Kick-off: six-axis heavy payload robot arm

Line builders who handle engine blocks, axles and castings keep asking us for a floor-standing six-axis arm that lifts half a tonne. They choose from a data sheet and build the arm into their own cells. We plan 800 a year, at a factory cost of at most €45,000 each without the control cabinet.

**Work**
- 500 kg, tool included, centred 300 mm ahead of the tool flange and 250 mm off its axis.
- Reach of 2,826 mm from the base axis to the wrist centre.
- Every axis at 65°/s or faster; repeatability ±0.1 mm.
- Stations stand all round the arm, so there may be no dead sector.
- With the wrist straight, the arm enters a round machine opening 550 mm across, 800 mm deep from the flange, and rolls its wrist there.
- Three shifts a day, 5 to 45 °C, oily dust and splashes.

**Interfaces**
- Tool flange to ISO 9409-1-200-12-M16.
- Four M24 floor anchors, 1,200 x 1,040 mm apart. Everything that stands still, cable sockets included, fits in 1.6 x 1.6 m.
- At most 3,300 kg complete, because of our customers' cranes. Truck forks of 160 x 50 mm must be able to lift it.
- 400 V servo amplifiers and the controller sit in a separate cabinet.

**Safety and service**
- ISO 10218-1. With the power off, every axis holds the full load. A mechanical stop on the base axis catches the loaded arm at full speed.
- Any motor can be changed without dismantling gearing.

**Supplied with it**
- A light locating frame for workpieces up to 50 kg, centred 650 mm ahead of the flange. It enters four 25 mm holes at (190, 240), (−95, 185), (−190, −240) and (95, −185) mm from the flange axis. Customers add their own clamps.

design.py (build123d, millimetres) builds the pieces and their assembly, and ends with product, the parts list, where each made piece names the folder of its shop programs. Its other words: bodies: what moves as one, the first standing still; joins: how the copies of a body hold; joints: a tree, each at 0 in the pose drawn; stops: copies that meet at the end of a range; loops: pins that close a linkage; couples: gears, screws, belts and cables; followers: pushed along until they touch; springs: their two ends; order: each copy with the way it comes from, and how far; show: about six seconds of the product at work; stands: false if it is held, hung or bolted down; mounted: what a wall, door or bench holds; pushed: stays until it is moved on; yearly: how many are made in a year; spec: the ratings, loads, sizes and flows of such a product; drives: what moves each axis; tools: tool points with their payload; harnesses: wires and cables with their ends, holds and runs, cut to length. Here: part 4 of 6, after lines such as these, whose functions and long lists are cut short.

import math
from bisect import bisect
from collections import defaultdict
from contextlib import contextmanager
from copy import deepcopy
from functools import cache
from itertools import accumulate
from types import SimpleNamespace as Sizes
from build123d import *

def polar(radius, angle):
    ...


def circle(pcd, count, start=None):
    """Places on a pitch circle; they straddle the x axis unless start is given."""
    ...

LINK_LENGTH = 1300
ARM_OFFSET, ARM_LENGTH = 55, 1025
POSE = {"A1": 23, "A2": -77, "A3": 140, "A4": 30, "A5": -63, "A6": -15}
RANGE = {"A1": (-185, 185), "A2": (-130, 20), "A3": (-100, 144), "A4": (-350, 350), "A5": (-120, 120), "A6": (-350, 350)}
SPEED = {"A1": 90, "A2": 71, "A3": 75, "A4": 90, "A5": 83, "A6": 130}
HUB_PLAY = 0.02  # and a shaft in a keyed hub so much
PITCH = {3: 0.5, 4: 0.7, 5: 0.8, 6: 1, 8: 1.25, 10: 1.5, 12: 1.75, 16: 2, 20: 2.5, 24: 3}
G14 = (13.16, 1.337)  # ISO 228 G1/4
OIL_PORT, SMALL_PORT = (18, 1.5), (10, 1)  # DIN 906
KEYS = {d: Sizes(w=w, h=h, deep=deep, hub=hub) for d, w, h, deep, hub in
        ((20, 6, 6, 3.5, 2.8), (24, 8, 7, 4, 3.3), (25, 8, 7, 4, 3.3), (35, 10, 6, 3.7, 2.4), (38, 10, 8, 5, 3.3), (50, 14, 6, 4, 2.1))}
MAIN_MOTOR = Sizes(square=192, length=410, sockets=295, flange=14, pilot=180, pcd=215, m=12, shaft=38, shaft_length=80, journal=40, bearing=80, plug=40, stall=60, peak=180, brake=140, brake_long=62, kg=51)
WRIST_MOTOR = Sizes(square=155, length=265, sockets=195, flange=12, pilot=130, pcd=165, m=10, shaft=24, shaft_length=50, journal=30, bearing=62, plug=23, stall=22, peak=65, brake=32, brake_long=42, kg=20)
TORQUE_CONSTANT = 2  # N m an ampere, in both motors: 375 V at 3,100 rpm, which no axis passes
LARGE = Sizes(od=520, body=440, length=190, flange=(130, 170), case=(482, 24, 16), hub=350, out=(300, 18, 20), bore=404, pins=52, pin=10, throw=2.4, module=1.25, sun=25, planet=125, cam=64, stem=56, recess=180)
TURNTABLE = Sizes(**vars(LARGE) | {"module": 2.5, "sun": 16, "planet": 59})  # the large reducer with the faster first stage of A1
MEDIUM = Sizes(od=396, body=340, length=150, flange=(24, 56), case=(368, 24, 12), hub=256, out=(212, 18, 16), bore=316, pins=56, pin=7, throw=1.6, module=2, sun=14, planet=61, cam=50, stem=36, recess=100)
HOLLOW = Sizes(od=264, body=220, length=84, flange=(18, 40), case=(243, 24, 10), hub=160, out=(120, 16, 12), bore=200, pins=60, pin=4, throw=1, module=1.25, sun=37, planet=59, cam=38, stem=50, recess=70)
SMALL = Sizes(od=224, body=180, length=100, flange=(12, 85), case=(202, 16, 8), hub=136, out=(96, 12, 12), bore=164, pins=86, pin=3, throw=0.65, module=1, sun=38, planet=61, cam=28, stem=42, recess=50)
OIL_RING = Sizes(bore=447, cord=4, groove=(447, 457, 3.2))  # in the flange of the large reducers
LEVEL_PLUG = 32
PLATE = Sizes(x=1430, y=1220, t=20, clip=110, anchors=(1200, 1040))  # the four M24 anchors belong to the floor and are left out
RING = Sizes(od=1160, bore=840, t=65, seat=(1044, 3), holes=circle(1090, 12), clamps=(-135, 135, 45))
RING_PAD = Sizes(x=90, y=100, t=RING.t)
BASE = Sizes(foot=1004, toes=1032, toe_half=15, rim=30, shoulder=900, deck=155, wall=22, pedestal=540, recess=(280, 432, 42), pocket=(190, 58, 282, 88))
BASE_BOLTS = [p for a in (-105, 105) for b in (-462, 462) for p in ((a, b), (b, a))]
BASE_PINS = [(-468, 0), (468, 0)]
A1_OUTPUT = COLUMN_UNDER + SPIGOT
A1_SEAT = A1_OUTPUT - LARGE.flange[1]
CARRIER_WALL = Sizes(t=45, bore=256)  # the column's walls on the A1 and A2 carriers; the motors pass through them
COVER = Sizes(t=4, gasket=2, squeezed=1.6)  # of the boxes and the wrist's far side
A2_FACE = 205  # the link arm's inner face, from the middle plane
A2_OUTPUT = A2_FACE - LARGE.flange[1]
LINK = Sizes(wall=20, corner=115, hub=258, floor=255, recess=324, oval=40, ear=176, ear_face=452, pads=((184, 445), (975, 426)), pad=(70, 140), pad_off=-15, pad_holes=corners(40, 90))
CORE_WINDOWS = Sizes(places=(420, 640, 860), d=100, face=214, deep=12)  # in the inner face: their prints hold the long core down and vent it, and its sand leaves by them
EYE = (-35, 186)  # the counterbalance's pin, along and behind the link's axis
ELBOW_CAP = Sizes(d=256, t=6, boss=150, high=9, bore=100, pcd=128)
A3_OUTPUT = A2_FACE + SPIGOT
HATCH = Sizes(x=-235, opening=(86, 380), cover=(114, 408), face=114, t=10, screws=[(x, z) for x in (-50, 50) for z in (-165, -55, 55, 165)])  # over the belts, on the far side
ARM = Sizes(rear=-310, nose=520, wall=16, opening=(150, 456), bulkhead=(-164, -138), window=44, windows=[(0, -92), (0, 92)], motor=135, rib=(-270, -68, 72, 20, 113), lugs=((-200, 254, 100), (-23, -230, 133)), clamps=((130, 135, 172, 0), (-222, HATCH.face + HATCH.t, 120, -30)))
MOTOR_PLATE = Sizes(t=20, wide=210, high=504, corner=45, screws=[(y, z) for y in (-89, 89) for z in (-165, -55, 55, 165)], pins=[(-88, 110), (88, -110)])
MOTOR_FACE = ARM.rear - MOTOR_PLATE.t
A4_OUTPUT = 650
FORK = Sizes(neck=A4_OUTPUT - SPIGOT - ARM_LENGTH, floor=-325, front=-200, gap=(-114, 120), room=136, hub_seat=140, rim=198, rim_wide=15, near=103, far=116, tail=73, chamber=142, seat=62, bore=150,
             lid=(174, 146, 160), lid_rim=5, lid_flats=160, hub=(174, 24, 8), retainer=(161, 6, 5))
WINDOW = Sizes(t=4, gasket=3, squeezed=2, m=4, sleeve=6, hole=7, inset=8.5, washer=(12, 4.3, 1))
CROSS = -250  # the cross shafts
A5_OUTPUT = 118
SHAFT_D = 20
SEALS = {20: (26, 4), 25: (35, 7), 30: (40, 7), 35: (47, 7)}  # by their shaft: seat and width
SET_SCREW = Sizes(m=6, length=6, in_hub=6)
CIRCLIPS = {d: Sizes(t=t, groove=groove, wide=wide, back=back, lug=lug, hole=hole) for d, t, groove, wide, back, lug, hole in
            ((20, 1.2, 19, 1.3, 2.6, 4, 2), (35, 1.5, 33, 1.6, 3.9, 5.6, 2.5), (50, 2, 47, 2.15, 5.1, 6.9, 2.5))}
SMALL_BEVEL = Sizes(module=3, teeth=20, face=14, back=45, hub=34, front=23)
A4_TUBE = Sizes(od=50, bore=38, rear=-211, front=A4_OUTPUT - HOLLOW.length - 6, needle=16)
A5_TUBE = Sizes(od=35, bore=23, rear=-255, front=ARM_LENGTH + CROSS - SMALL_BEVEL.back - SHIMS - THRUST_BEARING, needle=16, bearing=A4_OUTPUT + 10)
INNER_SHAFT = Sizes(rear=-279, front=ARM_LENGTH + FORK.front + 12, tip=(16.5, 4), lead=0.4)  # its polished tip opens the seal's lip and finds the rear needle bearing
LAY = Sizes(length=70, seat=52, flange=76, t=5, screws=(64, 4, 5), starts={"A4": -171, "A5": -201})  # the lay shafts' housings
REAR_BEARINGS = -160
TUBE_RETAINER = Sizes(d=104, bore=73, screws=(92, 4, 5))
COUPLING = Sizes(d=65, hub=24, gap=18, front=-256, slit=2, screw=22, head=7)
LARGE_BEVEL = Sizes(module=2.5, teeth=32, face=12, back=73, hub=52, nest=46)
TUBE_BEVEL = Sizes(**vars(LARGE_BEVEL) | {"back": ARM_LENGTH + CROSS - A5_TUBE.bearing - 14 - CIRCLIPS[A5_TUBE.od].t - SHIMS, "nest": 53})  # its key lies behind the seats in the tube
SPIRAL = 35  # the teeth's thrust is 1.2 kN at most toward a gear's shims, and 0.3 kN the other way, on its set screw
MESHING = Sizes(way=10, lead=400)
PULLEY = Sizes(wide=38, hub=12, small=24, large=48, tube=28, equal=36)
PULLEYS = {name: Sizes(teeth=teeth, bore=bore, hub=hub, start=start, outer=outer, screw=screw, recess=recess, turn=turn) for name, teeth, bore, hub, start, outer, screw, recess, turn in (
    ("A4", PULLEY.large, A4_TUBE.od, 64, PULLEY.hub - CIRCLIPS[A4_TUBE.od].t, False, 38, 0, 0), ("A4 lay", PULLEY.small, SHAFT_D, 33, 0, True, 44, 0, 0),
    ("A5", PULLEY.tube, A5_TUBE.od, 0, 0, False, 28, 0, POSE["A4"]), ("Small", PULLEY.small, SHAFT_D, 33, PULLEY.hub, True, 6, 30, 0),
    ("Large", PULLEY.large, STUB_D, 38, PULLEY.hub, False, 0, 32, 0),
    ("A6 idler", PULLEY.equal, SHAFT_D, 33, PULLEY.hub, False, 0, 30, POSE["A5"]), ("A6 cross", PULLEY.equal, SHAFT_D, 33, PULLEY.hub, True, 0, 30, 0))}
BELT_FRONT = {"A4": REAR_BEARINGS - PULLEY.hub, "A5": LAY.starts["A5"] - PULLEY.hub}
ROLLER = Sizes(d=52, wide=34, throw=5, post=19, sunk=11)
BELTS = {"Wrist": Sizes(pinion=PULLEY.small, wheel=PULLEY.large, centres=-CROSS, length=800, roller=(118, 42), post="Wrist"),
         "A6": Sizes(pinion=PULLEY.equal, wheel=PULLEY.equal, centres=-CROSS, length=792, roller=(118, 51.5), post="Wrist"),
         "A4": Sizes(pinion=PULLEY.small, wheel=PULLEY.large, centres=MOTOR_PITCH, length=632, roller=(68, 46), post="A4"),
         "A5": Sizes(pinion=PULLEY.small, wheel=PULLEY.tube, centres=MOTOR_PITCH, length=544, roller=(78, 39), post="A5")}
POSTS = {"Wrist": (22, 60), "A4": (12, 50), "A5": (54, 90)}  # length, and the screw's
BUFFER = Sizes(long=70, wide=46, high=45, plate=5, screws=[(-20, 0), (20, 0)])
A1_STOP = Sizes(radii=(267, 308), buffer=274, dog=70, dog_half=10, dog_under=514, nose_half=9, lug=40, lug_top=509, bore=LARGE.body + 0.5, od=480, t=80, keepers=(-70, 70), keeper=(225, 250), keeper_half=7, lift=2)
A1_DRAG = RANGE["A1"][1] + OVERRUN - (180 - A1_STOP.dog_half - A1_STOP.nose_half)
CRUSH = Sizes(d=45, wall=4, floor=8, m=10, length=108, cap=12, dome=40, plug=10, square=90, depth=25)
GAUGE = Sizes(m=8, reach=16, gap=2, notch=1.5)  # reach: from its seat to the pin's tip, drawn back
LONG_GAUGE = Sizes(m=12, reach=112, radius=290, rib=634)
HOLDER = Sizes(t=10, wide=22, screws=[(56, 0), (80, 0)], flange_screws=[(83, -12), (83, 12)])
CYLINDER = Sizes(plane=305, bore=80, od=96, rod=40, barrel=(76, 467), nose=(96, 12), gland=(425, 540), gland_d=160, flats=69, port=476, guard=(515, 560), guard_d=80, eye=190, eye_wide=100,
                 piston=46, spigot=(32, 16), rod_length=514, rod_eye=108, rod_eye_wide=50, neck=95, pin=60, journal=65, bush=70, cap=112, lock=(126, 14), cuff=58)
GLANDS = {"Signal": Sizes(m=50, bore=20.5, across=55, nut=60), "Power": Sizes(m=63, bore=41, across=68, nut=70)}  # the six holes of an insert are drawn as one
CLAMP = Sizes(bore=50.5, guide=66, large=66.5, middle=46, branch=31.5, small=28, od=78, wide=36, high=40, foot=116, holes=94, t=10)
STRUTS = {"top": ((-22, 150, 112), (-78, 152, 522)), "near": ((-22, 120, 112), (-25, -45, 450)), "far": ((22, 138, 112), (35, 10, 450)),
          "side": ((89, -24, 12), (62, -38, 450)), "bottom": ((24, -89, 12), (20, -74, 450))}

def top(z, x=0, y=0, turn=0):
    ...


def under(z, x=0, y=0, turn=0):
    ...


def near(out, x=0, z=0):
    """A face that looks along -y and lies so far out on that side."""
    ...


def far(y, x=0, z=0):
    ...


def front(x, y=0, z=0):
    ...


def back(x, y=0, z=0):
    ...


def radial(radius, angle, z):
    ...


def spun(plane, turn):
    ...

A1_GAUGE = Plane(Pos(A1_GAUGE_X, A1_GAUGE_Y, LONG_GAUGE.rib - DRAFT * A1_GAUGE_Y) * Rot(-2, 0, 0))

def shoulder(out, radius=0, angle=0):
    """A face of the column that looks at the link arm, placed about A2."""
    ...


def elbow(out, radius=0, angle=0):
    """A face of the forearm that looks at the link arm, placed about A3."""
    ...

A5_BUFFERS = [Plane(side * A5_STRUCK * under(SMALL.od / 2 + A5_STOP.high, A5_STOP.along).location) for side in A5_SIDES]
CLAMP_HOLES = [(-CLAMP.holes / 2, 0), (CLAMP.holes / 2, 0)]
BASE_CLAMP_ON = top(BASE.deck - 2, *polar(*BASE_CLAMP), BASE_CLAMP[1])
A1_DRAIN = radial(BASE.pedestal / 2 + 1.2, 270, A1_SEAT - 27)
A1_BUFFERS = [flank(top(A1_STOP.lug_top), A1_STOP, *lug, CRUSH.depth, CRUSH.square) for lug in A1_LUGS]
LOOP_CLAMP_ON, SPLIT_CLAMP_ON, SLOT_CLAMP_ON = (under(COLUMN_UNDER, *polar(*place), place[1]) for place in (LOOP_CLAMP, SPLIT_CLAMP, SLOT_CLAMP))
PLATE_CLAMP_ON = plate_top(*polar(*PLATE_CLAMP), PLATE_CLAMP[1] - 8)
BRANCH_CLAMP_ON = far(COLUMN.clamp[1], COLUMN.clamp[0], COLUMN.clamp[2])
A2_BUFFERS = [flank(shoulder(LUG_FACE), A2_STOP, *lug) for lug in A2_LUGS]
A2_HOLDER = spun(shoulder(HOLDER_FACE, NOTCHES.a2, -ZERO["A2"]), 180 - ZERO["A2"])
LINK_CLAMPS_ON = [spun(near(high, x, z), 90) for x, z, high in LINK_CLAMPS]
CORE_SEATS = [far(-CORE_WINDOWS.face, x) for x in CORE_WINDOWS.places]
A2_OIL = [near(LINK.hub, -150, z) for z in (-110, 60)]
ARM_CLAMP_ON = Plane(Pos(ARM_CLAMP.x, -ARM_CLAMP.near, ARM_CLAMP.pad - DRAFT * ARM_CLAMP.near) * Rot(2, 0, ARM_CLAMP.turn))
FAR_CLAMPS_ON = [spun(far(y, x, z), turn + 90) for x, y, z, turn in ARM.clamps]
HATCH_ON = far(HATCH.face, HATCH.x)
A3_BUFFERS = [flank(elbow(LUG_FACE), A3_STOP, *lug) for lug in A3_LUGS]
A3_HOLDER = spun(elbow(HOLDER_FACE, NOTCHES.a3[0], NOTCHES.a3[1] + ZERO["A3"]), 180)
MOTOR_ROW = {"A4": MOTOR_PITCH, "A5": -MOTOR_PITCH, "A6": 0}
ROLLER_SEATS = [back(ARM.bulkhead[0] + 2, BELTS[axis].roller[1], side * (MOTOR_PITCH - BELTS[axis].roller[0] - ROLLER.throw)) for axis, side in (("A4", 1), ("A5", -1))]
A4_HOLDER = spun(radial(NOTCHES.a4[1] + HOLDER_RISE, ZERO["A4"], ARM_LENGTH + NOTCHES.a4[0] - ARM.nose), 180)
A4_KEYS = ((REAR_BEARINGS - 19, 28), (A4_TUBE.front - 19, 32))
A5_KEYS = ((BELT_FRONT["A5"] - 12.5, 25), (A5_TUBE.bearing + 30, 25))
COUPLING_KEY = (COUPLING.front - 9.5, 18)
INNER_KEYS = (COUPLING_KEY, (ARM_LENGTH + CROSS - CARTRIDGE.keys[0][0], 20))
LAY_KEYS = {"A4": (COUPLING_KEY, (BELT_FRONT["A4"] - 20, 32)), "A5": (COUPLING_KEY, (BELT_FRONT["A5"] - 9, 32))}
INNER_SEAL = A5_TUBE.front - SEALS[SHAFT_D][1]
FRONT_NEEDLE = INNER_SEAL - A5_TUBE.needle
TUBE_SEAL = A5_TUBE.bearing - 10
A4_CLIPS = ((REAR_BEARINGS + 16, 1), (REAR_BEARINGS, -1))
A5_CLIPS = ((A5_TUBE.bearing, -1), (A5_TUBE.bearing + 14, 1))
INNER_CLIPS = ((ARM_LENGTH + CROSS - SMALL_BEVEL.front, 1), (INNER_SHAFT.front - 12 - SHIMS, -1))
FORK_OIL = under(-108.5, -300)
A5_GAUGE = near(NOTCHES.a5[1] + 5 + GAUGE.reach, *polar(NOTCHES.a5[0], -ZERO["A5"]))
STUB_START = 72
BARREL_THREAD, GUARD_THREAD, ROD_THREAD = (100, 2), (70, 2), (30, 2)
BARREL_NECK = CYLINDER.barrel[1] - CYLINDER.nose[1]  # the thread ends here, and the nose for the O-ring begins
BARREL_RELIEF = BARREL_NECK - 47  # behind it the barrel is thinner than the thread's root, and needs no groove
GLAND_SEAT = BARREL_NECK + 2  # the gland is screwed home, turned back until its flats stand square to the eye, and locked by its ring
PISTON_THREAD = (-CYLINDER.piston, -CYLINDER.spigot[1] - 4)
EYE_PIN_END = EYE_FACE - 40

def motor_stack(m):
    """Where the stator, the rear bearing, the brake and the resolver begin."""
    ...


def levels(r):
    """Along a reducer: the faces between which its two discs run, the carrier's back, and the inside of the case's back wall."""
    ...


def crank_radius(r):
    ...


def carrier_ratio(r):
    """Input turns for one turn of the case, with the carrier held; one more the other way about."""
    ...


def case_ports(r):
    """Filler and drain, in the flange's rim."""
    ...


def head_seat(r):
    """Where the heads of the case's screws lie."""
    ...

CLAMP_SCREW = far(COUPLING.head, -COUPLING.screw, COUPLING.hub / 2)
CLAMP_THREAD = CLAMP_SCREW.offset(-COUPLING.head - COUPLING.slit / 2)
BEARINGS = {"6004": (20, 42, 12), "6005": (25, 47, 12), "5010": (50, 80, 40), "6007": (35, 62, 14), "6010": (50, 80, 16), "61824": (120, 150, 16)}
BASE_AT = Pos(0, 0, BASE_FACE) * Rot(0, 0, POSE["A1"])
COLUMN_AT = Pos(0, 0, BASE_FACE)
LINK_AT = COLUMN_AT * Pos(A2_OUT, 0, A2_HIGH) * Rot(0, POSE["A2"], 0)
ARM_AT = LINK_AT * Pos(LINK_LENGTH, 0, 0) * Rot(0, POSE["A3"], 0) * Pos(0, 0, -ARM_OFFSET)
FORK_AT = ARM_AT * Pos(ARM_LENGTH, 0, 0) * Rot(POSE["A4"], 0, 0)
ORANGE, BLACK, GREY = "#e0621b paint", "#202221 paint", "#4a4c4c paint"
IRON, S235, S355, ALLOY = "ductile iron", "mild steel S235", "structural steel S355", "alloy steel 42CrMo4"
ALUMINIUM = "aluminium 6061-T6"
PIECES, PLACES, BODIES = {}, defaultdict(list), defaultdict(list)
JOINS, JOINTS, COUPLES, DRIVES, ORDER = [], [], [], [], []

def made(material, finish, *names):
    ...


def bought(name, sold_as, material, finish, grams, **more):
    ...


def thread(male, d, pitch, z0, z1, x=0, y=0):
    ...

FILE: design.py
def hub_thread(bore, od, z=SET_SCREW.in_hub):
    return [{"male": False, "d": SET_SCREW.m, "pitch": PITCH[SET_SCREW.m], "from": [0, od / 2, z], "to": [0, bore / 2, z]}]


made(S355, "#6b6b69 paint", "Floor plate")
made(S235, GREY, "Mounting ring", "Ring pad")
made(IRON, ORANGE, "Base", "Column", "Link arm", "Forearm", "Fork", "Swivel housing")
made("steel DC01", BLACK, "Front drum half", "Rear drum half", "Slot cover", "Conduit guard")
made(S235, "zinc steel", "Box bracket", "Drum strap")
made(S235, BLACK, "Pivot cap", "Eye cap", "Gripper hub", "Gripper beam", "Gripper end plate", "Gripper beak", "Gripper head", "Gripper drum", "Gripper spider",
     *(f"{name.capitalize()} strut" for name in STRUTS))
made("aluminium A356", BLACK, "Power box", "Board box")
made(ALUMINIUM, BLACK, "Box lid")
made("rubber NBR", "black rubber", "Box gasket")
made("FR4", "green", "Resolver board")
made(ALUMINIUM, ORANGE, "Elbow cap", "Motor plate", "Gear lid", "Wrist cover", "Belt cover")
made(S355, ORANGE, "A4 housing")
made(S355, "blackened steel", "Trailing stop")
made(S235, ORANGE, "Gauge holder", "Flange gauge holder")
made(ALLOY, "bright steel", "A4 tube", "A4 lay shaft", "A5 lay shaft", "Bevel shaft", "A5 stub shaft", "A5 hub", "Trunnion", "Pivot pin", "Eye pin")
made("bearing steel 100Cr6", "bright steel", "A5 tube", "Inner shaft")
made("steel C45", "blackened steel", "Cross housing", "A4 lay housing", "A5 lay housing", "Bevel spacer", "Thrust ring", "Locator", *(f"{name} roller post" for name in POSTS))
made(S235, "blackened steel", "Bearing retainer", "Tube retainer", "Crush tube")
made("rubber NBR", "#cfc9a4 rubber", "Cover gasket")
made("foam", "#cfc9a4 rubber", "Window gasket")  # closed-cell NBR
made("PC", "clear", "Wrist window")
made(ALLOY, "blackened steel", "Tool flange")
made(S355, BLACK, "Cylinder eye", "Barrel", "Rod eye", "Upper port block", "Lower port block")
made(IRON, BLACK, "Gland")
made("steel C45", "blackened steel", "Lock ring")
made(IRON, "cast iron", "Piston")
made(ALUMINIUM, "black anodised aluminium", "Rod guard")
made(ALLOY, "chrome", "Piston rod")
PIECES["Barrel"]["threads"] = [thread(True, *BARREL_THREAD, BARREL_NECK, BARREL_RELIEF)]
PIECES["Lock ring"]["threads"] = [thread(False, *BARREL_THREAD, CYLINDER.gland[0], CYLINDER.gland[0] - CYLINDER.lock[1])]
PIECES["Gland"]["threads"] = [thread(False, *BARREL_THREAD, CYLINDER.gland[0], GLAND_SEAT - 5), thread(True, *GUARD_THREAD, CYLINDER.gland[1], CYLINDER.guard[0] + 5)]
PIECES["Rod guard"]["threads"] = [thread(False, *GUARD_THREAD, CYLINDER.guard[0] + 1, CYLINDER.gland[1] - 5)]
PIECES["Piston"]["threads"] = [thread(False, *ROD_THREAD, -CYLINDER.piston, -CYLINDER.spigot[1] - 1)]
PIECES["Piston rod"]["threads"] = [thread(True, *ROD_THREAD, *PISTON_THREAD), thread(True, *ROD_THREAD, CYLINDER.rod_length + 36, CYLINDER.rod_length + 5)]
PIECES["Rod eye"]["threads"] = [{"male": False, "d": ROD_THREAD[0], "pitch": ROD_THREAD[1], "from": [-CYLINDER.neck, 0, 0], "to": [40 - CYLINDER.neck, 0, 0]}]

MOTORS = {"Main": MAIN_MOTOR, "Wrist": WRIST_MOTOR}
for size, power in (("Main", "11 kW"), ("Wrist", "4.5 kW")):
    unit = MOTORS[size]
    sold = f"AC servo motor {unit.square} square, 400 V {power}, {unit.stall} N m stall at {unit.stall / TORQUE_CONSTANT:g} A, {unit.peak} N m peak, with 24 V brake that holds {unit.brake} N m, resolver and temperature sensor"
    for part, material, finish, share in (("housing", "aluminium", BLACK, 0.212), ("stator", "electrical steel", "copper", 0.39), ("rotor", "steel", "bright steel", 0.27),
                                          ("bearing", "bearing steel", "bright steel", 0.01), ("brake", "steel", "zinc steel", 0.1), ("resolver", "steel", "brass", 0.008)):
        bought(f"{size} motor {part}", sold, material, finish, 1000 * unit.kg * share)

REDUCERS = {"Large": LARGE, "Medium": MEDIUM, "Hollow": HOLLOW, "Small": SMALL}
# Torques: the most that a unit holds, starts and stops at every cycle; in an emergency stop; and the mean over a cycle for its rated life. Last, the tilting moment on its main bearings.
for size, rating, paint, masses, inputs in (("Large", (22000, 44000, 8800, 44000), BLACK, (64000, 70000, 15000, 5600, 6500, 200), {"A1": 2520, "Main": 2450}),
                                            ("Medium", (17500, 35000, 7000, 15000), ORANGE, (28000, 30000, 7400, 2600, 4300, 130), {"A3": 2900}),
                                            ("Hollow", (5000, 10000, 2000, 7800), ORANGE, (7900, 6400, 1400, 570, 1100, 55), {"A4": 1070, "A5": 1030}),
                                            ("Small", (3400, 6800, 1360, 3900), BLACK, (11800, 5400, 1140, 450, 750, 40), {"A6": 1000})):
    unit = REDUCERS[size]
    sold = "two-stage cycloidal reducer {}, {:,} N m holding and starting, {:,} momentary, {:,} mean, with roller main bearings for {:,} N m of tilt, seals and oil ports".format(unit.od, *rating)
    for (part, material, finish), grams in zip((("case", "steel", paint), ("carrier", "steel", "grey steel"), ("disc", "bearing steel", "bright steel"),
                                                ("crank", "steel", "blackened steel"), ("bearing", "bearing steel", "bright steel"), ("seal", "rubber", "black rubber")), masses):
        bought(f"{size} reducer {part}", sold, material, finish, grams)
    for name, grams in inputs.items():
        bought(f"{name} input gear", sold, "steel", "bright steel", grams)
    PIECES[f"{size} reducer carrier"]["threads"] = [thread(False, unit.out[2], PITCH[unit.out[2]], 0, 2 * unit.out[2] + 1, *p) for p in circle(*unit.out[:2])]
    PIECES[f"{size} reducer case"]["threads"] = [{"male": False, "d": SMALL_PORT[0], "pitch": SMALL_PORT[1], "from": list(port.origin), "to": list(port.offset(-10).origin)} for port in case_ports(unit)]
PIECES["A5 input gear"]["threads"] = [thread(False, 10, PITCH[10], A5_OUTPUT - STUB_START + 1, A5_OUTPUT - STUB_START + 19)]
PIECES["A1 reducer crank"] = PIECES["Large reducer crank"] | {"grams": 5200}
PIECES["Large reducer carrier"]["threads"] += [thread(False, MAIN_MOTOR.m, PITCH[MAIN_MOTOR.m], 0, 24, *p) for p in circle(MAIN_MOTOR.pcd, 4)]
PIECES["Large reducer case"]["threads"] = [{"male": False, "d": OIL_PORT[0], "pitch": OIL_PORT[1], "from": [LARGE.body / 2, 0, LEVEL_PLUG], "to": [LARGE.body / 2 - 15, 0, LEVEL_PLUG]}]

for size, grams in (("6004", 69), ("6005", 80), ("6007", 155), ("6010", 260), ("61824", 570), ("5010", 760)):
    kind = "sealed full-complement roller bearing SL04 5010-PP, 151 kN static" if size == "5010" else f"sealed ball bearing {size}-2RS"
    for ring, share in (("outer", 0.6), ("inner", 0.4)):
        bought(f"Bearing {size} {ring} ring", "{}, {} x {} x {}".format(kind, *BEARINGS[size]), "bearing steel", "bright steel", grams * share)
bought("Needle bearing 35", "sealed and greased drawn cup needle bearing HK3516-2RS, 35 x 42 x 16", "bearing steel", "bright steel", 32)
bought("Needle bearing 20", "sealed and greased drawn cup needle bearing HK2016-2RS, 20 x 26 x 16", "bearing steel", "bright steel", 19)
bought("Thrust bearing", "needle thrust bearing AXK2035 with washers AS2035 and LS2035, 20 x 35 x 5.75", "bearing steel", "bright steel", 24)
bought("Gear shims", "pack of shim rings DIN 988 20 x 28, chosen on fitting", "steel", "bright steel", 2.4)
bought("Tube shims", "pack of shim rings DIN 988 35 x 45, chosen on fitting", "steel", "bright steel", 4.9)

for (d, clip), grams in zip(CIRCLIPS.items(), (1.3, 4, 10.2)):
    bought(f"Circlip {d}", f"external circlip DIN 471 {d} x {clip.t}", "spring steel", "blackened steel", grams, flexible=True)
for name, gear, bore, hand, rating, grams in (("Small", SMALL_BEVEL, SHAFT_D, "right", 58, 230), ("Small left", SMALL_BEVEL, SHAFT_D, "left", 58, 230),
                                              ("Large", LARGE_BEVEL, SHAFT_D, "right", 77, 470), ("Tube", TUBE_BEVEL, A5_TUBE.od, "left", 77, 640)):
    bought(f"{name} mitre gear", f"case-hardened and ground spiral mitre gear, {SPIRAL} degrees {hand} hand, module {gear.module}, {gear.teeth} teeth, bore {bore}, keyway, {rating} N m", "steel", "blackened steel", grams,
           threads=hub_thread(bore, bore + 13, gear.back - SET_SCREW.in_hub))
for (name, p), grams in zip(PULLEYS.items(), (2700, 720, 760, 700, 2450, 1680, 1680)):
    bought(f"{name} pulley", f"timing pulley HTD 8M, {p.teeth} teeth, 30 mm belt, one flange {'outside' if p.outer else 'inside'}{', hub outside' * (p.hub and not p.start)}, bore {p.bore}, keyway {KEYS[p.bore].w}",
           "steel", "bright steel", grams, **({"threads": hub_thread(p.bore, p.bore + 13, p.screw)} if p.screw else {}))
for name, belt in BELTS.items():
    bought(f"{name} belt", f"high-torque timing belt, round-tooth 8 mm, 30 wide, endless, {belt.length} long", "rubber", "#b9a23c rubber", 0.145 * belt.length)
for name, bore, grams in (("Coupling hub", SHAFT_D, 220), ("Motor hub", WRIST_MOTOR.shaft, 210)):
    bought(name, f"slit clamping hub of a backlash-free jaw coupling, size 28, bore {bore}, keyway {KEYS[bore].w}, 80 N m by friction", "aluminium", "aluminium", grams,
           threads=[{"male": False, "d": 8, "pitch": PITCH[8], "from": list(CLAMP_THREAD.origin), "to": list(CLAMP_THREAD.offset(-22).origin)}])
bought("Coupling spider", "spider of a backlash-free jaw coupling, size 28, 98 Shore A, 160 N m", "polyurethane rubber", "red", 20)
for d, (seat, wide) in SEALS.items():
    bought(f"Shaft seal {d}", f"radial shaft seal {d} x {seat} x {wide}, FKM", "rubber", "brown rubber", (seat ** 2 - d ** 2) * wide / 700)
bought("Tension roller", "belt tension roller 52 x 34, sealed ball bearing on an eccentric hub, for M10", "steel", "bright steel", 430)
bought("Oil plug", "screw plug DIN906 M18x1.5, magnetic, with thread sealant", "steel", ORANGE, 21, threads=[thread(True, *OIL_PORT, 0, -12)])
bought("Small oil plug", "screw plug DIN906 M10x1, magnetic, with thread sealant", "steel", "blackened steel", 3.5, threads=[thread(True, *SMALL_PORT, 0, -8)])
bought("Sword pin", "diamond dowel pin 20 m6 x 50, head e7, hardened and ground", "steel", "bright steel", 95)
for name, gauge, grams in (("Gauge cartridge", GAUGE, 26), ("Long gauge cartridge", LONG_GAUGE, 90)):
    bought(name, f"zeroing gauge cartridge M{gauge.m} with sprung pin, 8 mm stroke, and cap", "steel", "zinc steel", grams, threads=[thread(True, gauge.m, PITCH[gauge.m], 0, -14)])
bought("Stop buffer", "block buffer 70 x 46 x 45, polyurethane 92 Shore A on a steel plate", "steel and polyurethane", "#e4dcc0 plastic", 260)
bought("Buffer cap", "domed push-in buffer 45 x 12 for a 37 bore, polyurethane 92 Shore A", "polyurethane rubber", "#e4dcc0 plastic", 30)
bought("Wrist buffer", "stop buffer 40 x 30, polyurethane 95 Shore A, 250 J in 14 mm, stud M8", "steel and polyurethane", "#e4dcc0 plastic", 70, threads=[thread(True, 8, 1.25, 0, -12)])
bought("Conduit clamp", "split conduit clamp with foot, for 50 mm", "PA6-GF30", "black plastic", 150)
bought("Loop clamp", "split conduit clamp with foot, for 66 mm", "PA6-GF30", "black plastic", 120)
bought("Conduit guide", "split sliding ring with foot, for 50 mm conduit", "PA6-GF30", "black plastic", 110)
bought("Sleeve clamp", "split cable clamp with foot, for 46 mm", "PA6-GF30", "black plastic", 140)
bought("Branch clamp", "split cable clamp with foot, for 32 mm", "PA6-GF30", "black plastic", 130)
bought("Bundle clamp", "split cable clamp with foot, for 28 mm", "PA6-GF30", "black plastic", 130)
for (name, g), cables, grams in zip(GLANDS.items(), ("6 x 7", "3 x 16.5 and 3 x 10.5"), (330, 520)):
    bought(f"{name} gland", f"EMC cable gland M{g.m}x1.5, long thread, with its O-ring, an insert for {cables} mm and a contact spring round each screen", "brass", "nickel", grams, threads=[thread(True, g.m, 1.5, 0, -18)])
    bought(f"{name} gland nut", f"toothed EMC lock nut M{g.m}x1.5", "brass", "nickel", 58, threads=[thread(False, g.m, 1.5, 0, 6)])
bought("Power socket", "heavy-duty EMC panel socket with gasket and earth terminal, size 24B, 690 V, six motor modules, each with 3 poles of 40 A and an earth pole that is bonded to the frame, "
       "on axial screw terminals for 2.5 to 10 mm2 that stand 8.5 by 10 apart, and 2 brake poles of 10 A for 0.5 to 2.5 mm2", "aluminium", "grey paint", 520)
bought("Data socket", "M23 flange socket with gasket, 12 poles", "brass", "nickel", 55)
bought("Board spacer", "spacer sleeve 6 x 3.2 x 5", "PA6", "white plastic", 0.2)
bought("Window sleeve", "steel spacer sleeve 6 x 4.3 x 6", "steel", "zinc steel", 0.7)
bought("Window washer", "large washer ISO7093 M4", "steel", "zinc steel", 0.8)
bought("End washer", "large washer ISO7093 M8", "steel", "zinc steel", 6)
bought("Eye shims", "pack of support and shim rings DIN 988 50 x 62, chosen on fitting", "steel", "bright steel", 57)
bought("Stub washer", "large washer ISO7093 M10", "steel", "zinc steel", 12)
bought("Accumulator", "diaphragm accumulator 3.5 l, 350 bar, nitrogen precharge 175 bar, port M26x1.5", "steel", BLACK, 15000, threads=[thread(True, 26, 1.5, 0, -17)])
bought("Pressure gauge", "back-entry pressure gauge 63, 0 to 400 bar, G1/4", "stainless steel", "white paint", 210, threads=[thread(True, *G14, 0, -13)])
bought("Fill valve", "hydraulic fill valve with rupture disc and cap, 350 bar, G1/4", "steel", "zinc steel", 170, threads=[thread(True, *G14, 0, -13)])
bought("Pin bush", "wrapped composite bush 65 x 70 x 40", "steel with bronze and PTFE lining", "tin-plated steel", 160)
bought("Rod seal", "hydraulic rod seal 40 x 50 x 7, polyurethane u-cup, 400 bar", "polyurethane rubber", "blue", 5)
bought("Rod wiper", "rod wiper 40 x 50 x 7, polyurethane in a steel case", "polyurethane rubber", "blue", 9)
bought("Breather", "sintered bronze breather filter M5", "brass", "brass", 3, threads=[thread(True, 5, PITCH[5], 0, -5)])
bought("Bleed screw", "hydraulic bleed screw with cap, 400 bar, G1/4", "steel", "blackened steel", 45, threads=[thread(True, *G14, 0, -13)])
bought("Piston seal", "hydraulic piston seal 80 x 72 x 8, 400 bar", "polyurethane rubber", "blue", 9)
bought("Sealing ring", "flat sealing ring DIN 7603 26 x 31 x 2, copper, for M26", "copper", "copper", 3.8)
bought("Gauge sealing ring", "flat sealing ring DIN 7603 14 x 20 x 1.5, copper", "copper", "copper", 2.1)
bought("Bore cap", "sealing end cap 50 x 7, steel cup with a sealing coat", "steel", "black paint", 22)
bought("Core plug", "sealing end cap 100 x 12, steel cup with a sealing coat", "steel", ORANGE, 88)
bought("Rod boot", "vented rod bellows 116 / 40, 145 to 430 long", "rubber NBR", "black rubber", 190)
bought("Large band", "stepless band clamp 120", "stainless steel", "stainless steel", 25, flexible=True)
bought("Small band", "stepless band clamp 57", "stainless steel", "stainless steel", 12, flexible=True)
O_RINGS = {"Port": (14, 2.5), "Piston": (28, 2.5), "Gland": (95, 3), "Reducer": (OIL_RING.bore, OIL_RING.cord)}  # each is squeezed by a fifth
PIECES.update({f"{name} O-ring": {"bought": f"ORING {bore}x{cord}"} for name, (bore, cord) in O_RINGS.items()})
for name, grams in (("Piston", 0.6), ("Gland", 2.6)):  # the oil presses these two against a gap
    bought(f"{name} O-ring", "O-ring {} x {}, polyurethane 93 Shore A, 400 bar".format(*O_RINGS[name]), "polyurethane rubber", "blue", grams)
PIECES.update({"Set screw": {"bought": "ISO4026 M6x6"}, "Earth washer": {"bought": "ISO7089 M8"}, "Base bolt": {"bought": "ISO4017 M24x80"}, "Base washer": {"bought": "ISO7089 M24"},
               "Base pin": {"bought": "ISO2338 20x50"}, "Plate pin": {"bought": "ISO2338 8x24"}, "Tool pin": {"bought": "ISO2338 12x24"}})


# ================================================================ assembly, from the floor up
def point(frame, x=0, y=0, z=0):
    return list((frame * Pos(x, y, z)).position)


def way(frame, x=0, y=0, z=1):
    return list((frame * Pos(x, y, z)).position - frame.position)


def on(frame, plane):
    return frame * plane.location


def lift(frame, z):
    return frame * Pos(0, 0, z)


def flip(frame):
    return frame * Rot(180, 0, 0)


def copies(name, body, *frames):
    """Places copies of a piece on a body, and gives their names."""
    names = [f"{name}-{len(PLACES[name]) + k + 1}" for k in range(len(frames))]
    PLACES[name] += frames
    BODIES[body] += names
    return names


def put(steps, names, source, travel, **more):
    steps.append({"put": names, "from": way(source), "travel": travel, **more})


def fit(steps, name, body, frame, travel=60, source=None, join=None, **more):
    """One copy that comes down its own z, or that of source; join is (copy, kind)."""
    copy, = copies(name, body, frame)
    put(steps, [copy], frame if source is None else source, travel, **more)
    if join:
        JOINS.append([copy, *join])
    return copy


def screw(m, length, finish="blackened steel"):
    name = f"Screw M{m}x{length}"
    PIECES.setdefault(name, {"bought": f"ISO4762 M{m}x{length}", "finish": finish})
    return name


def screws(steps, m, length, body, frame, places, finish="blackened steel"):
    put(steps, copies(screw(m, length, finish), body, *[frame * Pos(*p) for p in places]), frame, length + 2)


def group(steps, name, inner, source, travel, lead=0):
    """With a lead, it turns over the last of its way, as spiral teeth go into mesh."""
    steps.append({"group": name, "steps": inner})
    if lead:
        steps.append({"put": [f"@{name}"], "path": [[length * v for v in way(source)] for length in (MESHING.way, travel - MESHING.way)], "lead": lead, "at": point(source)})
    else:
        put(steps, [f"@{name}"], source, travel)


def hinge(name, parent, frame, moves=None, **more):
    JOINTS.append({"name": name, "type": "hinge", "on": parent, "moves": moves or name, "at": point(frame), "axis": way(frame), **more})


def main_axis(name, parent, body, frame):
    hinge(name, parent, frame, body, range=[end - POSE[name] for end in RANGE[name]])


def same_way(a, b):
    """1 or -1, as the axes of two joints point."""
    first, second = (Vector(next(j["axis"] for j in JOINTS if j["name"] == name)) for name in (a, b))
    return round(first.dot(second))


def reducer(steps, axis, size, frame, case_body, carrier_body, gear, gear_body, gear_on, source, travel, case_turn=0):
    """A reducer with its moving inside. frame is the carrier's, from which the case is turned by case_turn; the input gear turns on the body gear_on, and its place is returned."""
    r = TURNTABLE if axis == "A1" else REDUCERS[size]
    first, last, rear, _ = levels(r)
    cranked = r.pins * case_turn
    gear_at = frame if gear == "A5" else frame * Rot(0, 0, -cranked * r.planet / r.sun)
    names = [*copies(f"{size} reducer case", case_body, frame * Rot(0, 0, case_turn)), *copies(f"{size} reducer carrier", carrier_body, frame), *copies(f"{gear} input gear", gear_body, gear_at),
             *copies(f"{size} reducer bearing", case_body, lift(frame, first - rear + last), lift(frame, last)), *copies(f"{size} reducer seal", case_body, lift(frame, 9))]
    case, carrier, pinion = names[:3]
    hinge(gear_body, gear_on, frame)
    case_moves = next(j["moves"] for j in JOINTS if j["name"] == axis) == case_body
    turn = same_way(axis, gear_body) * (1 if case_moves else -1)
    COUPLES.append({"follows": gear_body, "drive": axis, "ratio": -turn * (carrier_ratio(r) + (gear_on == case_body)), "between": [pinion, case if case_moves else carrier], "unit": True})
    for k, place in enumerate(circle(2 * crank_radius(r), 3, 0), 1):
        names += copies(f"{axis if r is TURNTABLE else size} reducer crank", f"{axis} crank {k}", frame * Pos(*place) * Rot(0, 0, cranked))
        hinge(f"{axis} crank {k}", carrier_body, frame * Pos(*place, last))
        COUPLES.append({"follows": f"{axis} crank {k}", "drive": gear_body, "ratio": -r.pins / (carrier_ratio(r) + (gear_on == case_body)), "between": [names[-1], pinion], "unit": True})
    crank = names[-3]
    for k, (side, z) in enumerate(((1, first + 0.2), (-1, (first + last) / 2 + 0.6)), 1):
        names += copies(f"{size} reducer disc", f"{axis} disc {k}", frame * Pos(*polar(side * r.throw, cranked), z) * Rot(0, 0, 90 - 90 * side))
        hinge(f"{axis} disc {k}", f"{axis} crank 1", frame * Pos(crank_radius(r), 0, 2) * Pos(*polar(side * r.throw, cranked), z))
        COUPLES.append({"follows": f"{axis} disc {k}", "drive": f"{axis} crank 1", "ratio": -1, "between": [names[-1], crank], "unit": True})
    if size == "Large":
        put(steps, names, source, travel)
    else:
        unit = []
        put(unit, names, source, travel)
        for port in case_ports(r):
            fit(unit, "Small oil plug", case_body, on(frame * Rot(0, 0, case_turn), port), 12)
        group(steps, f"{axis} reducer", unit, source, travel)
    return gear_at


# Held without end, and at most: the motor's stall and peak torque x ratio x 0.85, or less where the amplifier spares the gearing.
RATING = {"A1": (9750, 28500), "A2": (13250, 28500), "A3": (12450, 25000), "A4": (3400, 7500), "A5": (3400, 7500), "A6": (2100, 4500)}


def motor(axis, size, frame, body, rotor_body, rotor_at, **more):
    """Its keyed shaft slides into the input gear or the coupling, so that it comes off with four screws."""
    m = MOTORS[size]
    names = [copy for part in ("housing", "stator", "brake", "resolver") for copy in copies(f"{size} motor {part}", body, frame)]
    names += copies(f"{size} motor bearing", body, lift(frame, 4), lift(frame, motor_stack(m)[1])) + copies(f"{size} motor rotor", rotor_body, rotor_at)
    if m is MAIN_MOTOR:
        put(ORDER, names, frame, 520 if axis == "A1" else 220)
    else:
        steps = []
        put(steps, names, frame, 60)
        clamped(steps, "Motor hub", rotor_body, lift(flip(rotor_at), COUPLING.front - 2 * COUPLING.hub - COUPLING.gap - MOTOR_FACE), names[-1])
        group(ORDER, f"{axis} motor", steps, frame, 220)
    screws(ORDER, m.m, 35 if m is MAIN_MOTOR else 30, body, lift(frame, m.flange), circle(m.pcd, 4))
    DRIVES.append({"joint": axis, "by": [names[1], names[-1]], "rated": RATING[axis][0], "peak": RATING[axis][1], "speed": SPEED[axis], "brake": True, **more})
    return Sizes(housing=names[0], frame=frame, sizes=m)


def bearing(steps, size, frame, outer, inner, pressed, source=None, travel=40):
    """outer and inner: the rings' bodies. One ring is pressed to the copy of its body; the other slides."""
    rings = [*copies(f"Bearing {size} outer ring", outer, frame), *copies(f"Bearing {size} inner ring", inner, frame)]
    JOINS.append([rings[pressed in BODIES[inner]], pressed, "press"])
    put(steps, rings, frame if source is None else source, travel)


def seal(steps, d, body, seat, frame, source=None):
    fit(steps, f"Shaft seal {d}", body, frame, 30, source, (seat, "press"))


def keys(steps, body, shaft, frame, d, *places):
    key = KEYS[d]
    for z, length in places:
        name = f"Key {key.w}x{length}"
        bought(name, f"parallel key DIN6885 A {key.w} x {key.h} x {length}, steel C45", "steel C45", "bright steel", 0.00785 * key.w * key.h * (length - 0.21 * key.w))
        fit(steps, name, body, on(frame, radial(d / 2 - key.deep, 0, z)), 8, join=(shaft, "press"))


def circlip(steps, body, shaft, d, place, source, travel=90):
    face, side = place
    fit(steps, f"Circlip {d}", body, lift(INNER_AT, min(face, face + side * CIRCLIPS[d].t)), travel, source, (shaft, "snap"))


def clamped(steps, name, body, frame, shaft):
    """A coupling's hub, and the screw that draws it shut."""
    inner = []
    hub = fit(inner, name, body, frame, join=(shaft, "clamp"))
    fit(inner, screw(8, 25), body, on(frame, CLAMP_SCREW), 45)
    group(steps, hub.lower().replace("-", " "), inner, frame, 90)


def keyed(steps, name, body, frame, d, z, travel=60, source=None):
    """A hub that slides onto its key, and its set screw at z."""
    hub = fit(steps, name, body, frame, travel, source)
    fit(steps, "Set screw", body, on(frame, radial(d / 2 + SET_SCREW.length - HUB_PLAY / 2, 90, z)), 38)
    return hub


def tensioner(belt, body, seat):
    """The roller on its post; it is turned against the belt when both pulleys are on."""
    post = BELTS[belt].post
    high, length = POSTS[post]
    fit(ORDER, f"{post} roller post", body, seat, 160)
    fit(ORDER, "Tension roller", body, lift(seat, high), 160)
    screws(ORDER, 10, length, body, lift(seat, high + ROLLER.wide - ROLLER.sunk), [(0, 0)])


def end_screw(steps, body, seat):
    fit(steps, "End washer", body, seat)
    screws(steps, 8, 16, body, lift(seat, 2), [(0, 0)], "zinc steel")


def clamp(body, frame, name="Conduit clamp", steps=ORDER):
    copy = fit(steps, name, body, frame, 10)
    screws(steps, 8, 20, body, lift(frame, CLAMP.t), CLAMP_HOLES)
    return {"by": copy, "at": point(frame, z=CLAMP.high), "along": way(frame, 0, 1, 0)}


def sealed_cover(gasket, cover, body, rim, m, length, places):
    fit(ORDER, gasket, body, lift(rim, (COVER.squeezed - COVER.gasket) / 2))
    fit(ORDER, cover, body, lift(rim, COVER.squeezed))
    screws(ORDER, m, length, body, lift(rim, COVER.squeezed + COVER.t), places, "zinc steel")


def glazed(rim, places):
    """The wrist window; its screws go in dry."""
    face = WINDOW.squeezed + WINDOW.t
    fit(ORDER, "Window gasket", "fork", lift(rim, (WINDOW.squeezed - WINDOW.gasket) / 2))
    put(ORDER, copies("Window sleeve", "fork", *[rim * Pos(*p) for p in places]), rim, 20)
    fit(ORDER, "Wrist window", "fork", lift(rim, WINDOW.squeezed))
    put(ORDER, copies("Window washer", "fork", *[rim * Pos(*p, face) for p in places]), rim, 20)
    screws(ORDER, WINDOW.m, 16, "fork", lift(rim, face + WINDOW.washer[2]), places, "zinc steel")


def buffers(steps, body, frame, seats):
    for seat in seats:
        fit(steps, "Stop buffer", body, on(frame, seat), 20)
        screws(steps, 8, 20, body, lift(on(frame, seat), BUFFER.plate), BUFFER.screws)


def held_gauge(steps, body, seat, on_top, name="Gauge holder", places=HOLDER.screws):
    """The holder is sealed with lacquer when the robot is calibrated."""
    fit(steps, name, body, seat, 30)
    screws(steps, 6, 20, body, lift(seat, HOLDER.t), places)
    fit(steps, "Gauge cartridge", body, lift(seat, HOLDER.t) if on_top else flip(seat), 20)


# ---------------------------------------------------------------- floor plate, base, A1
FLOOR_AT = Rot(0, 0, POSE["A1"])
fit(ORDER, "Floor plate", "base", FLOOR_AT)
fit(ORDER, "Mounting ring", "base", lift(FLOOR_AT, PLATE.t), join=("Floor plate-1", "weld"))  # fillet welds
for angle in RING.clamps:
    fit(ORDER, "Ring pad", "base", FLOOR_AT * Rot(0, 0, angle) * Pos(RING.od / 2 + RING_PAD.x / 2 + 1, 0, PLATE.t), 100, join=("Floor plate-1", "weld"))
for name, p in zip(("Base pin", "Sword pin"), BASE_PINS):
    fit(ORDER, name, "base", BASE_AT * Pos(*p, -25), join=("Mounting ring-1", "press"))
fit(ORDER, "Base", "base", BASE_AT)
put(ORDER, copies("Base washer", "base", *[BASE_AT * Pos(*p, BASE.recess[2] - 2) for p in BASE_BOLTS]), BASE_AT, 150)
put(ORDER, copies("Base bolt", "base", *[BASE_AT * Pos(*p, BASE.recess[2] + 2) for p in BASE_BOLTS]), BASE_AT, 220)
fit(ORDER, "Oil plug", "base", on(BASE_AT, A1_DRAIN))
HOLDS = {"base": clamp("base", on(BASE_AT, BASE_CLAMP_ON), "Loop clamp")}

A1_UNIT = on(COLUMN_AT, under(A1_OUTPUT, turn=180))
main_axis("A1", "base", "column", A1_UNIT)
fit(ORDER, "Reducer O-ring", "base", lift(BASE_AT, A1_SEAT + OIL_RING.groove[2] / 2))
A1_GEAR_AT = reducer(ORDER, "A1", "Large", A1_UNIT, "base", "column", "A1", "A1 rotor", "column", COLUMN_AT, 60, -POSE["A1"])
screws(ORDER, 16, 50, "base", lift(BASE_AT, A1_OUTPUT - head_seat(LARGE)), circle(*LARGE.case[:2]))
fit(ORDER, "Oil plug", "base", on(PLACES["Large reducer case"][-1], radial(LARGE.body / 2, 0, LEVEL_PLUG)))  # oil is pumped in at the drain until it shows here
for seat in (on(BASE_AT, plane) for plane in A1_BUFFERS):
    tube = fit(ORDER, "Crush tube", "base", seat, 20)
    put(ORDER, copies(screw(CRUSH.m, 25), "base", lift(seat, CRUSH.floor)), seat, CRUSH.length + 25)
    fit(ORDER, "Buffer cap", "base", lift(seat, CRUSH.length), 20, join=(tube, "press"))
TRAILING_AT = lift(BASE_AT, A1_OUTPUT - LARGE.flange[0]) * Rot(0, 0, A1_STOP.dog + 180)
fit(ORDER, "Trailing stop", "trailing stop", TRAILING_AT, 140)
hinge("trailing stop", "base", TRAILING_AT, range=[-A1_DRAG, A1_DRAG])
steps = []
fit(steps, "Column", "column", COLUMN_AT)
HOLDS.update(loop=clamp("column", on(COLUMN_AT, LOOP_CLAMP_ON), "Loop clamp", steps), split=clamp("column", on(COLUMN_AT, SPLIT_CLAMP_ON), "Sleeve clamp", steps),
             slot=clamp("column", on(COLUMN_AT, SLOT_CLAMP_ON), steps=steps))
group(ORDER, "column", steps, COLUMN_AT, 120)
screws(ORDER, 20, 80, "column", lift(COLUMN_AT, A1_OUTPUT + CARRIER_WALL.t), circle(*LARGE.out[:2]))
SERVOS = {"A1": motor("A1", "Main", on(COLUMN_AT, top(A1_OUTPUT, turn=90)), "column", "A1 rotor", flip(A1_GEAR_AT))}
fit(ORDER, "Long gauge cartridge", "column", on(COLUMN_AT, A1_GAUGE), LONG_GAUGE.reach + 5)
buffers(ORDER, "column", COLUMN_AT, A2_BUFFERS)
held_gauge(ORDER, "column", on(COLUMN_AT, A2_HOLDER), False)
HOLDS.update(plate=clamp("column", on(COLUMN_AT, PLATE_CLAMP_ON)), branch=clamp("column", on(COLUMN_AT, BRANCH_CLAMP_ON), "Branch clamp"))

# ---------------------------------------------------------------- link arm, A2
A2_UNIT = on(COLUMN_AT, shoulder(A2_OUTPUT))
main_axis("A2", "column", "link", flip(A2_UNIT))
steps = []
fit(steps, "Link arm", "link", LINK_AT)
fit(steps, "Reducer O-ring", "link", on(LINK_AT, far(OIL_RING.groove[2] / 2 - A2_FACE)))
fit(steps, "Bore cap", "link", on(LINK_AT, far(1 - EYE_PIN_END, *EYE)), join=("Link arm-1", "press"))  # keeps the oil from the eye pin's bore
for seat in CORE_SEATS:
    fit(steps, "Core plug", "link", lift(on(LINK_AT, seat), -CORE_WINDOWS.deep), join=("Link arm-1", "press"))
A2_GEAR_AT = reducer(steps, "A2", "Large", A2_UNIT, "link", "column", "Main", "A2 rotor", "column", flip(A2_UNIT), 120, -POSE["A2"])
screws(steps, 16, 50, "link", on(LINK_AT, far(-A2_OUTPUT - head_seat(LARGE))), circle(*LARGE.case[:2]))
fit(steps, "Oil plug", "link", on(PLACES["Large reducer case"][-1], radial(LARGE.body / 2, 0, LEVEL_PLUG)), 20)
for seat in A2_OIL:
    fit(steps, "Oil plug", "link", on(LINK_AT, seat))
group(ORDER, "link arm", steps, A2_UNIT, 260)
screws(ORDER, 20, 80, "column", lift(flip(A2_UNIT), CARRIER_WALL.t), circle(*LARGE.out[:2]))
SERVOS["A2"] = motor("A2", "Main", flip(A2_UNIT) * Rot(0, 0, 180), "column", "A2 rotor", flip(A2_GEAR_AT))
HOLDS["lower"] = clamp("link", on(LINK_AT, LINK_CLAMPS_ON[0]))
clamp("link", on(LINK_AT, LINK_CLAMPS_ON[1]), "Conduit guide")  # the conduit turns in it

# ---------------------------------------------------------------- forearm, A3
A3_UNIT = on(LINK_AT, far(-A3_OUTPUT, LINK_LENGTH))
main_axis("A3", "link", "forearm", A3_UNIT)
steps = []
fit(steps, "Forearm", "forearm", ARM_AT)
A3_GEAR_AT = reducer(steps, "A3", "Medium", A3_UNIT, "forearm", "link", "A3", "A3 rotor", "forearm", flip(A3_UNIT), 320, POSE["A3"])
screws(steps, 12, 50, "forearm", on(ARM_AT, elbow(A3_OUTPUT - MEDIUM.flange[0])), circle(*MEDIUM.case[:2]))
buffers(steps, "forearm", ARM_AT, A3_BUFFERS)
held_gauge(steps, "forearm", on(ARM_AT, A3_HOLDER), False)
group(ORDER, "forearm", steps, A3_UNIT, 100)
ELBOW_FLOOR = on(LINK_AT, near(LINK.floor, LINK_LENGTH))
screws(ORDER, 16, 55, "link", lift(ELBOW_FLOOR, -17), circle(*MEDIUM.out[:2]), ORANGE)
fit(ORDER, "Elbow cap", "link", ELBOW_FLOOR, 200)
screws(ORDER, 6, 18, "link", lift(ELBOW_FLOOR, ELBOW_CAP.high), circle(ELBOW_CAP.pcd, 4), ORANGE)
SERVOS["A3"] = motor("A3", "Main", on(ARM_AT, far(ARM.motor, 0, ARM_OFFSET)), "forearm", "A3 rotor", lift(A3_GEAR_AT, A3_OUTPUT + ARM.motor))
HOLDS.update(arm=clamp("forearm", on(ARM_AT, ARM_CLAMP_ON)), side=clamp("forearm", on(ARM_AT, FAR_CLAMPS_ON[0]), "Bundle clamp"))


# ---------------------------------------------------------------- A4, the fork and the three shafts
def along(x, z=0):
    """A place on a shaft of the forearm; keys look up."""
    return on(ARM_AT, Plane((x, 0, z), (0, 0, 1), (1, 0, 0)))


NOSE_AT = on(ARM_AT, front(ARM.nose))
INNER_AT = along(0) * Rot(0, 0, POSE["A4"])
A4_UNIT = flip(lift(INNER_AT, A4_OUTPUT))
main_axis("A4", "forearm", "fork", along(A4_OUTPUT))
fit(ORDER, "A4 housing", "forearm", NOSE_AT)
reducer(ORDER, "A4", "Hollow", A4_UNIT, "forearm", "fork", "A4", "A4 tube", "forearm", NOSE_AT, 120)
screws(ORDER, 10, 120, "forearm", along(A4_OUTPUT - head_seat(HOLLOW)), circle(*HOLLOW.case[:2]), ORANGE)
SHAFTS, REARWARD = along(0), flip(along(0))

steps = []
fit(steps, "A4 tube", "A4 tube", INNER_AT)
fit(steps, "Needle bearing 35", "A4 tube", along(A4_TUBE.rear), 25, REARWARD, ("A4 tube-1", "press"))
circlip(steps, "A4 tube", "A4 tube-1", A4_TUBE.od, A4_CLIPS[0], REARWARD)
bearing(steps, "6010", along(REAR_BEARINGS), "forearm", "A4 tube", "A4 tube-1", REARWARD, 80)
circlip(steps, "A4 tube", "A4 tube-1", A4_TUBE.od, A4_CLIPS[1], REARWARD)
keys(steps, "A4 tube", "A4 tube-1", INNER_AT, A4_TUBE.od, *A4_KEYS)
group(ORDER, "A4 tube", steps, REARWARD, 900)
fit(ORDER, "Tube retainer", "forearm", flip(along(REAR_BEARINGS)), 160)
screws(ORDER, 5, 12, "forearm", flip(along(REAR_BEARINGS - 3)), circle(*TUBE_RETAINER.screws[:2]))

steps = []
FORK_AXIS = on(FORK_AT, front(0))
fit(steps, "Fork", "fork", FORK_AT)
inner = []
fit(inner, "Thrust ring", "fork", SHAFTS)
seal(inner, A5_TUBE.od, "fork", "Thrust ring-1", along(TUBE_SEAL))
group(steps, "thrust ring", inner, REARWARD, 40)
JOINS.append(["Thrust ring-1", "Fork-1", "press"])
for seat in A5_BUFFERS:
    fit(steps, "Wrist buffer", "fork", on(FORK_AT, seat))
fit(steps, "Oil plug", "fork", on(FORK_AT, FORK_OIL))  # A4 turns it up to fill and down to drain; the gear chambers' fixed joints have flange sealant
fit(steps, "Gauge cartridge", "fork", on(FORK_AT, A5_GAUGE))
group(ORDER, "fork", steps, SHAFTS, 60)
screws(ORDER, 12, 70, "fork", lift(FORK_AXIS, FORK.floor), circle(*HOLLOW.out[:2]))
held_gauge(ORDER, "forearm", on(NOSE_AT, A4_HOLDER), True)

APEX_AT = flip(lift(INNER_AT, ARM_LENGTH + CROSS))
steps = []
fit(steps, "A5 tube", "A5 tube", INNER_AT)
fit(steps, "Needle bearing 20", "A5 tube", along(A5_TUBE.rear), 20, REARWARD, ("A5 tube-1", "press"))
fit(steps, "Needle bearing 20", "A5 tube", along(FRONT_NEEDLE), 25, join=("A5 tube-1", "press"))  # carries the inner shaft at its gear, and keeps it from whirling
seal(steps, SHAFT_D, "A5 tube", "A5 tube-1", along(INNER_SEAL))
circlip(steps, "A5 tube", "A5 tube-1", A5_TUBE.od, A5_CLIPS[0], SHAFTS)
bearing(steps, "6007", along(A5_TUBE.bearing), "fork", "A5 tube", "A5 tube-1", travel=80)
circlip(steps, "A5 tube", "A5 tube-1", A5_TUBE.od, A5_CLIPS[1], SHAFTS)
fit(steps, "Tube shims", "A5 tube", lift(APEX_AT, TUBE_BEVEL.back), 60, SHAFTS)
keys(steps, "A5 tube", "A5 tube-1", INNER_AT, A5_TUBE.od, A5_KEYS[1])
keyed(steps, "Tube mitre gear", "A5 tube", APEX_AT, A5_TUBE.od, TUBE_BEVEL.back - SET_SCREW.in_hub, 60, SHAFTS)
group(ORDER, "A5 tube", steps, SHAFTS, 1400)  # tape over the keys' seats spares the lips of the seals

steps = []
fit(steps, "Inner shaft", "A6 rotor", INNER_AT)
fit(steps, "Thrust bearing", "A6 rotor", lift(INNER_AT, A5_TUBE.front), 120)
fit(steps, "Gear shims", "A6 rotor", lift(APEX_AT, SMALL_BEVEL.back), 120, SHAFTS)
keys(steps, "A6 rotor", "Inner shaft-1", INNER_AT, SHAFT_D, INNER_KEYS[1])
INNER_GEAR = keyed(steps, "Small left mitre gear", "A6 rotor", APEX_AT, SHAFT_D, SMALL_BEVEL.back - SET_SCREW.in_hub, 120, SHAFTS)
for place in INNER_CLIPS:
    circlip(steps, "A6 rotor", "Inner shaft-1", SHAFT_D, place, SHAFTS)
fit(steps, "Gear shims", "A6 rotor", lift(INNER_AT, INNER_CLIPS[1][0]))
bearing(steps, "6004", along(INNER_SHAFT.front - 12), "fork", "A6 rotor", "Inner shaft-1")
group(ORDER, "inner shaft", steps, SHAFTS, 1450)  # oiled, and with tape over its rear key seat
fit(ORDER, "Gear lid", "fork", lift(FORK_AXIS, FORK.front), 320)
screws(ORDER, 5, 16, "fork", lift(FORK_AXIS, FORK.front + FORK.lid_rim), circle(FORK.lid[2], 4))

# ---------------------------------------------------------------- offset stages and wrist motors; the set screws and clamp screws look at the hatch
ROTORS_AT = {"A4": along(0, MOTOR_ROW["A4"]), "A5": along(0, MOTOR_ROW["A5"]), "A6": INNER_AT}
for axis, start in LAY.starts.items():
    frame, body, steps = ROTORS_AT[axis], f"{axis} rotor", []
    fit(steps, f"{axis} lay housing", "forearm", frame)
    shaft = fit(steps, f"{axis} lay shaft", body, frame, 80, REARWARD)
    bearing(steps, "6004", lift(frame, start), "forearm", body, shaft, REARWARD, 125)
    bearing(steps, "6004", lift(frame, start + LAY.length - 12), "forearm", body, shaft)
    end_screw(steps, body, lift(frame, start + LAY.length))
    keys(steps, body, shaft, frame, SHAFT_D, *LAY_KEYS[axis])
    group(ORDER, f"{axis} lay shaft", steps, REARWARD, 230)
    screws(ORDER, 5, 16, "forearm", flip(lift(frame, REAR_BEARINGS - LAY.t)), circle(*LAY.screws[:2]))
    hinge(body, "forearm", lift(frame, start))
for axis, pinion, seat in zip(LAY.starts, ("A4 lay", "Small"), ROLLER_SEATS):
    x, z, wheel, small = BELT_FRONT[axis], MOTOR_ROW[axis], PULLEYS[axis], PULLEYS[pinion]
    if axis == "A5":
        keys(ORDER, "A5 tube", "A5 tube-1", INNER_AT, A5_TUBE.od, A5_KEYS[0])
    driven = keyed(ORDER, f"{axis} pulley", f"{axis} tube", flip(lift(INNER_AT, x + wheel.start)), wheel.bore, wheel.screw, 160)
    belt = fit(ORDER, f"{axis} belt", "forearm", along(x - PULLEY.wide / 2, z) * Rot(0, 180 * (z > 0), 0), 160, REARWARD)
    driver = keyed(ORDER, f"{pinion} pulley", f"{axis} rotor", flip(along(x + small.start, z)), SHAFT_D, small.screw, 160)
    tensioner(axis, "forearm", on(ARM_AT, spun(seat, math.copysign(90, z))))
    COUPLES.append({"follows": f"{axis} rotor", "drive": f"{axis} tube", "between": [driver, driven], "belt": belt})
keys(ORDER, "A6 rotor", "Inner shaft-1", INNER_AT, SHAFT_D, COUPLING_KEY)
for axis, frame in ROTORS_AT.items():
    clamped(ORDER, "Coupling hub", f"{axis} rotor", flip(lift(frame, COUPLING.front)), f"{axis} lay shaft-1" if axis in LAY.starts else "Inner shaft-1")
    fit(ORDER, "Coupling spider", f"{axis} rotor", flip(lift(frame, COUPLING.front - COUPLING.hub)))
fit(ORDER, "Belt cover", "forearm", on(ARM_AT, HATCH_ON))
screws(ORDER, 6, 20, "forearm", lift(on(ARM_AT, HATCH_ON), HATCH.t), HATCH.screws)
HOLDS["rear"] = clamp("forearm", on(ARM_AT, FAR_CLAMPS_ON[1]), "Bundle clamp")
for p in MOTOR_PLATE.pins:
    fit(ORDER, "Plate pin", "forearm", on(ARM_AT, back(ARM.rear)) * Pos(*p, -12), join=("Forearm-1", "press"))
fit(ORDER, "Motor plate", "forearm", on(ARM_AT, back(ARM.rear)))
screws(ORDER, 10, 35, "forearm", on(ARM_AT, back(MOTOR_FACE)), MOTOR_PLATE.screws, "zinc steel")
for axis, z in MOTOR_ROW.items():  # the A6 motor turns with A5 as well as with A4
    rotor = flip(lift(ROTORS_AT[axis], MOTOR_FACE))
    SERVOS[axis] = motor(axis, "Wrist", on(ARM_AT, back(MOTOR_FACE, 0, z)), "forearm", f"{axis} rotor", rotor, **({} if axis == "A4" else {"with": "A4"}))
